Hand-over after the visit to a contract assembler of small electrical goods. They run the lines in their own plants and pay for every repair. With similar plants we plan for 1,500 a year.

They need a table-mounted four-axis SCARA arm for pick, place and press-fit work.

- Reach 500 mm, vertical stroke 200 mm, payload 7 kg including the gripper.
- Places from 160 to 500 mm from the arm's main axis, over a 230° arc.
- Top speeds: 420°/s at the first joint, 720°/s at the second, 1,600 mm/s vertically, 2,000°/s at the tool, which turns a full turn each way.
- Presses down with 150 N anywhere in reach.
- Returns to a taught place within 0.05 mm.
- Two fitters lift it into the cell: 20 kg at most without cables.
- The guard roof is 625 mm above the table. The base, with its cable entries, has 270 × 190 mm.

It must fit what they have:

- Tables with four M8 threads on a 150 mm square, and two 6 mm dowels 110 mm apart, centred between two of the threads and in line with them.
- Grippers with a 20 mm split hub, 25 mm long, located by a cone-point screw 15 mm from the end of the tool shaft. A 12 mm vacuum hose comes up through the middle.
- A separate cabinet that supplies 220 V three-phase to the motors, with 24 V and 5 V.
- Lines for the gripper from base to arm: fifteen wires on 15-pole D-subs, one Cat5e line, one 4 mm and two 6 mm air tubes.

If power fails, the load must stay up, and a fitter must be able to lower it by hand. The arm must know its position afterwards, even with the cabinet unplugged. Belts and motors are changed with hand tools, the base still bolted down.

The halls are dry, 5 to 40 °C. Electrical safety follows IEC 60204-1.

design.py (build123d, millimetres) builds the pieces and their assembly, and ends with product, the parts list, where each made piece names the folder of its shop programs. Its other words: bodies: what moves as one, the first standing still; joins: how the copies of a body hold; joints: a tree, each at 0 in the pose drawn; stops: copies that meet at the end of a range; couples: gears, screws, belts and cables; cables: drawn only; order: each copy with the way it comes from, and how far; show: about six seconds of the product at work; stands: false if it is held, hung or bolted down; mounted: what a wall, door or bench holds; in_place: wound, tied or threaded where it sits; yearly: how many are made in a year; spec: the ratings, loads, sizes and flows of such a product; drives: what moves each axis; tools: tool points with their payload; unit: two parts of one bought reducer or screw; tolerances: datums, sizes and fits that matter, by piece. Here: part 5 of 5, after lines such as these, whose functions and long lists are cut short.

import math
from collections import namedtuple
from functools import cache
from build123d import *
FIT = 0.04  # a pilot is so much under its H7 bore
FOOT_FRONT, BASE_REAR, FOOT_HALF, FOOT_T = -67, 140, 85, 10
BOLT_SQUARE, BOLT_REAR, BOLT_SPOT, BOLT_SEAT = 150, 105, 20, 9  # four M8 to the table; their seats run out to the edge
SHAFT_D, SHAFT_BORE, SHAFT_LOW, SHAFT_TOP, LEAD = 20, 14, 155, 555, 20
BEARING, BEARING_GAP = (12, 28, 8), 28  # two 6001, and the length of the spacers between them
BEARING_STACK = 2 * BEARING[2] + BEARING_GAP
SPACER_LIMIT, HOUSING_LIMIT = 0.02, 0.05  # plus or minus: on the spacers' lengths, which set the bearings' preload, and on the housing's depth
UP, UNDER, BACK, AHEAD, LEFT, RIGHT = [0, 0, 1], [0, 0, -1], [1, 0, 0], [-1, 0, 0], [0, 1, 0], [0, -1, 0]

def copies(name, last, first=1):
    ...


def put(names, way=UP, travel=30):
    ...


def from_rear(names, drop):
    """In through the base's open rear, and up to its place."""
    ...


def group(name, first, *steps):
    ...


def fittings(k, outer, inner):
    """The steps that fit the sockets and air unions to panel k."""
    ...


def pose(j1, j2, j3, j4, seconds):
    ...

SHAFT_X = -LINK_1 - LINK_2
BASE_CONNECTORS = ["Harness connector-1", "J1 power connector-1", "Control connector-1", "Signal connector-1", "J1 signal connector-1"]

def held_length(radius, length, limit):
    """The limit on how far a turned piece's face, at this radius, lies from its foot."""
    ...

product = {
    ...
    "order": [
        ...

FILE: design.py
        group("harness bracket", "Harness bracket-1", put(copies("Harness clinch nut", 3), AHEAD, 15), put("Earth clinch nut-1", LEFT, 15), put("Earth lug-1", RIGHT, 15),
              put("Earth lock washer-1", RIGHT, 15), put("Earth screw-1", RIGHT, 15), put(BASE_CONNECTORS, AHEAD)),
        group("battery", "Battery cover-1", put("Cell holder-1", AHEAD), put(copies("Holder screw", 2), AHEAD), put("Encoder battery-1", AHEAD), put(copies("Cell plug", 2), AHEAD, 15)),
        group("rear panel", "Rear panel-1", put(copies("Panel clinch nut", 4), AHEAD, 15), *fittings(1, BACK, AHEAD), put("User plug-1", AHEAD, 15), put("@gland plate", BACK), put(copies("Lid screw", 4, 3), BACK),
              put("@harness bracket", AHEAD, 40), put(copies("Harness bracket screw", 3), BACK)),
        put(copies("Earth lug", 5, 3), BACK), put(copies("Earth lock washer", 5, 3), BACK), put(copies("Base earth screw", 3), BACK), from_rear(["Plug-1", "Encoder plug-1"], 15),
        put("@rear panel", BACK, 80), put(copies("Panel screw", 4), BACK), put("@battery", BACK, 40), put(copies("Lid screw", 2), BACK),
    ],
    "show": [pose(45, 60, 0, 0, 0.9), pose(45, 60, -140, 0, 0.5), pose(45, 60, 0, 0, 0.5), pose(-60, -95, 0, 180, 1.4), pose(-60, -95, -140, 180, 0.5),
             pose(-60, -95, -140, 360, 0.6), pose(-60, -95, 0, 360, 0.5), pose(0, 0, 0, 0, 1.1)],
    "tolerances": {
        "Inner bearing spacer": held_length(BEARING[0] / 2 + 1, BEARING_GAP - FIT / 2, SPACER_LIMIT),
        "Outer bearing spacer": held_length(BEARING[1] / 2 - 1, BEARING_GAP, SPACER_LIMIT),
        "Bearing housing": held_length(BEARING[1] / 2 - 1, BEARING_STACK, HOUSING_LIMIT),
    },
    "stands": False,
    "mounted": ["Base-1"],
    "spec": {"grams": 17000, "volts": 220, "watts": 800, "size": [None, 2 * FOOT_HALF, SHAFT_TOP], "mates": [["Base-1", f"holes {BOLT_SQUARE}"]],
             "loads": [{"on": "Shaft-1", "newtons": 150, "way": UP, "at": [SHAFT_X, 0, SHAFT_LOW]}]},
}
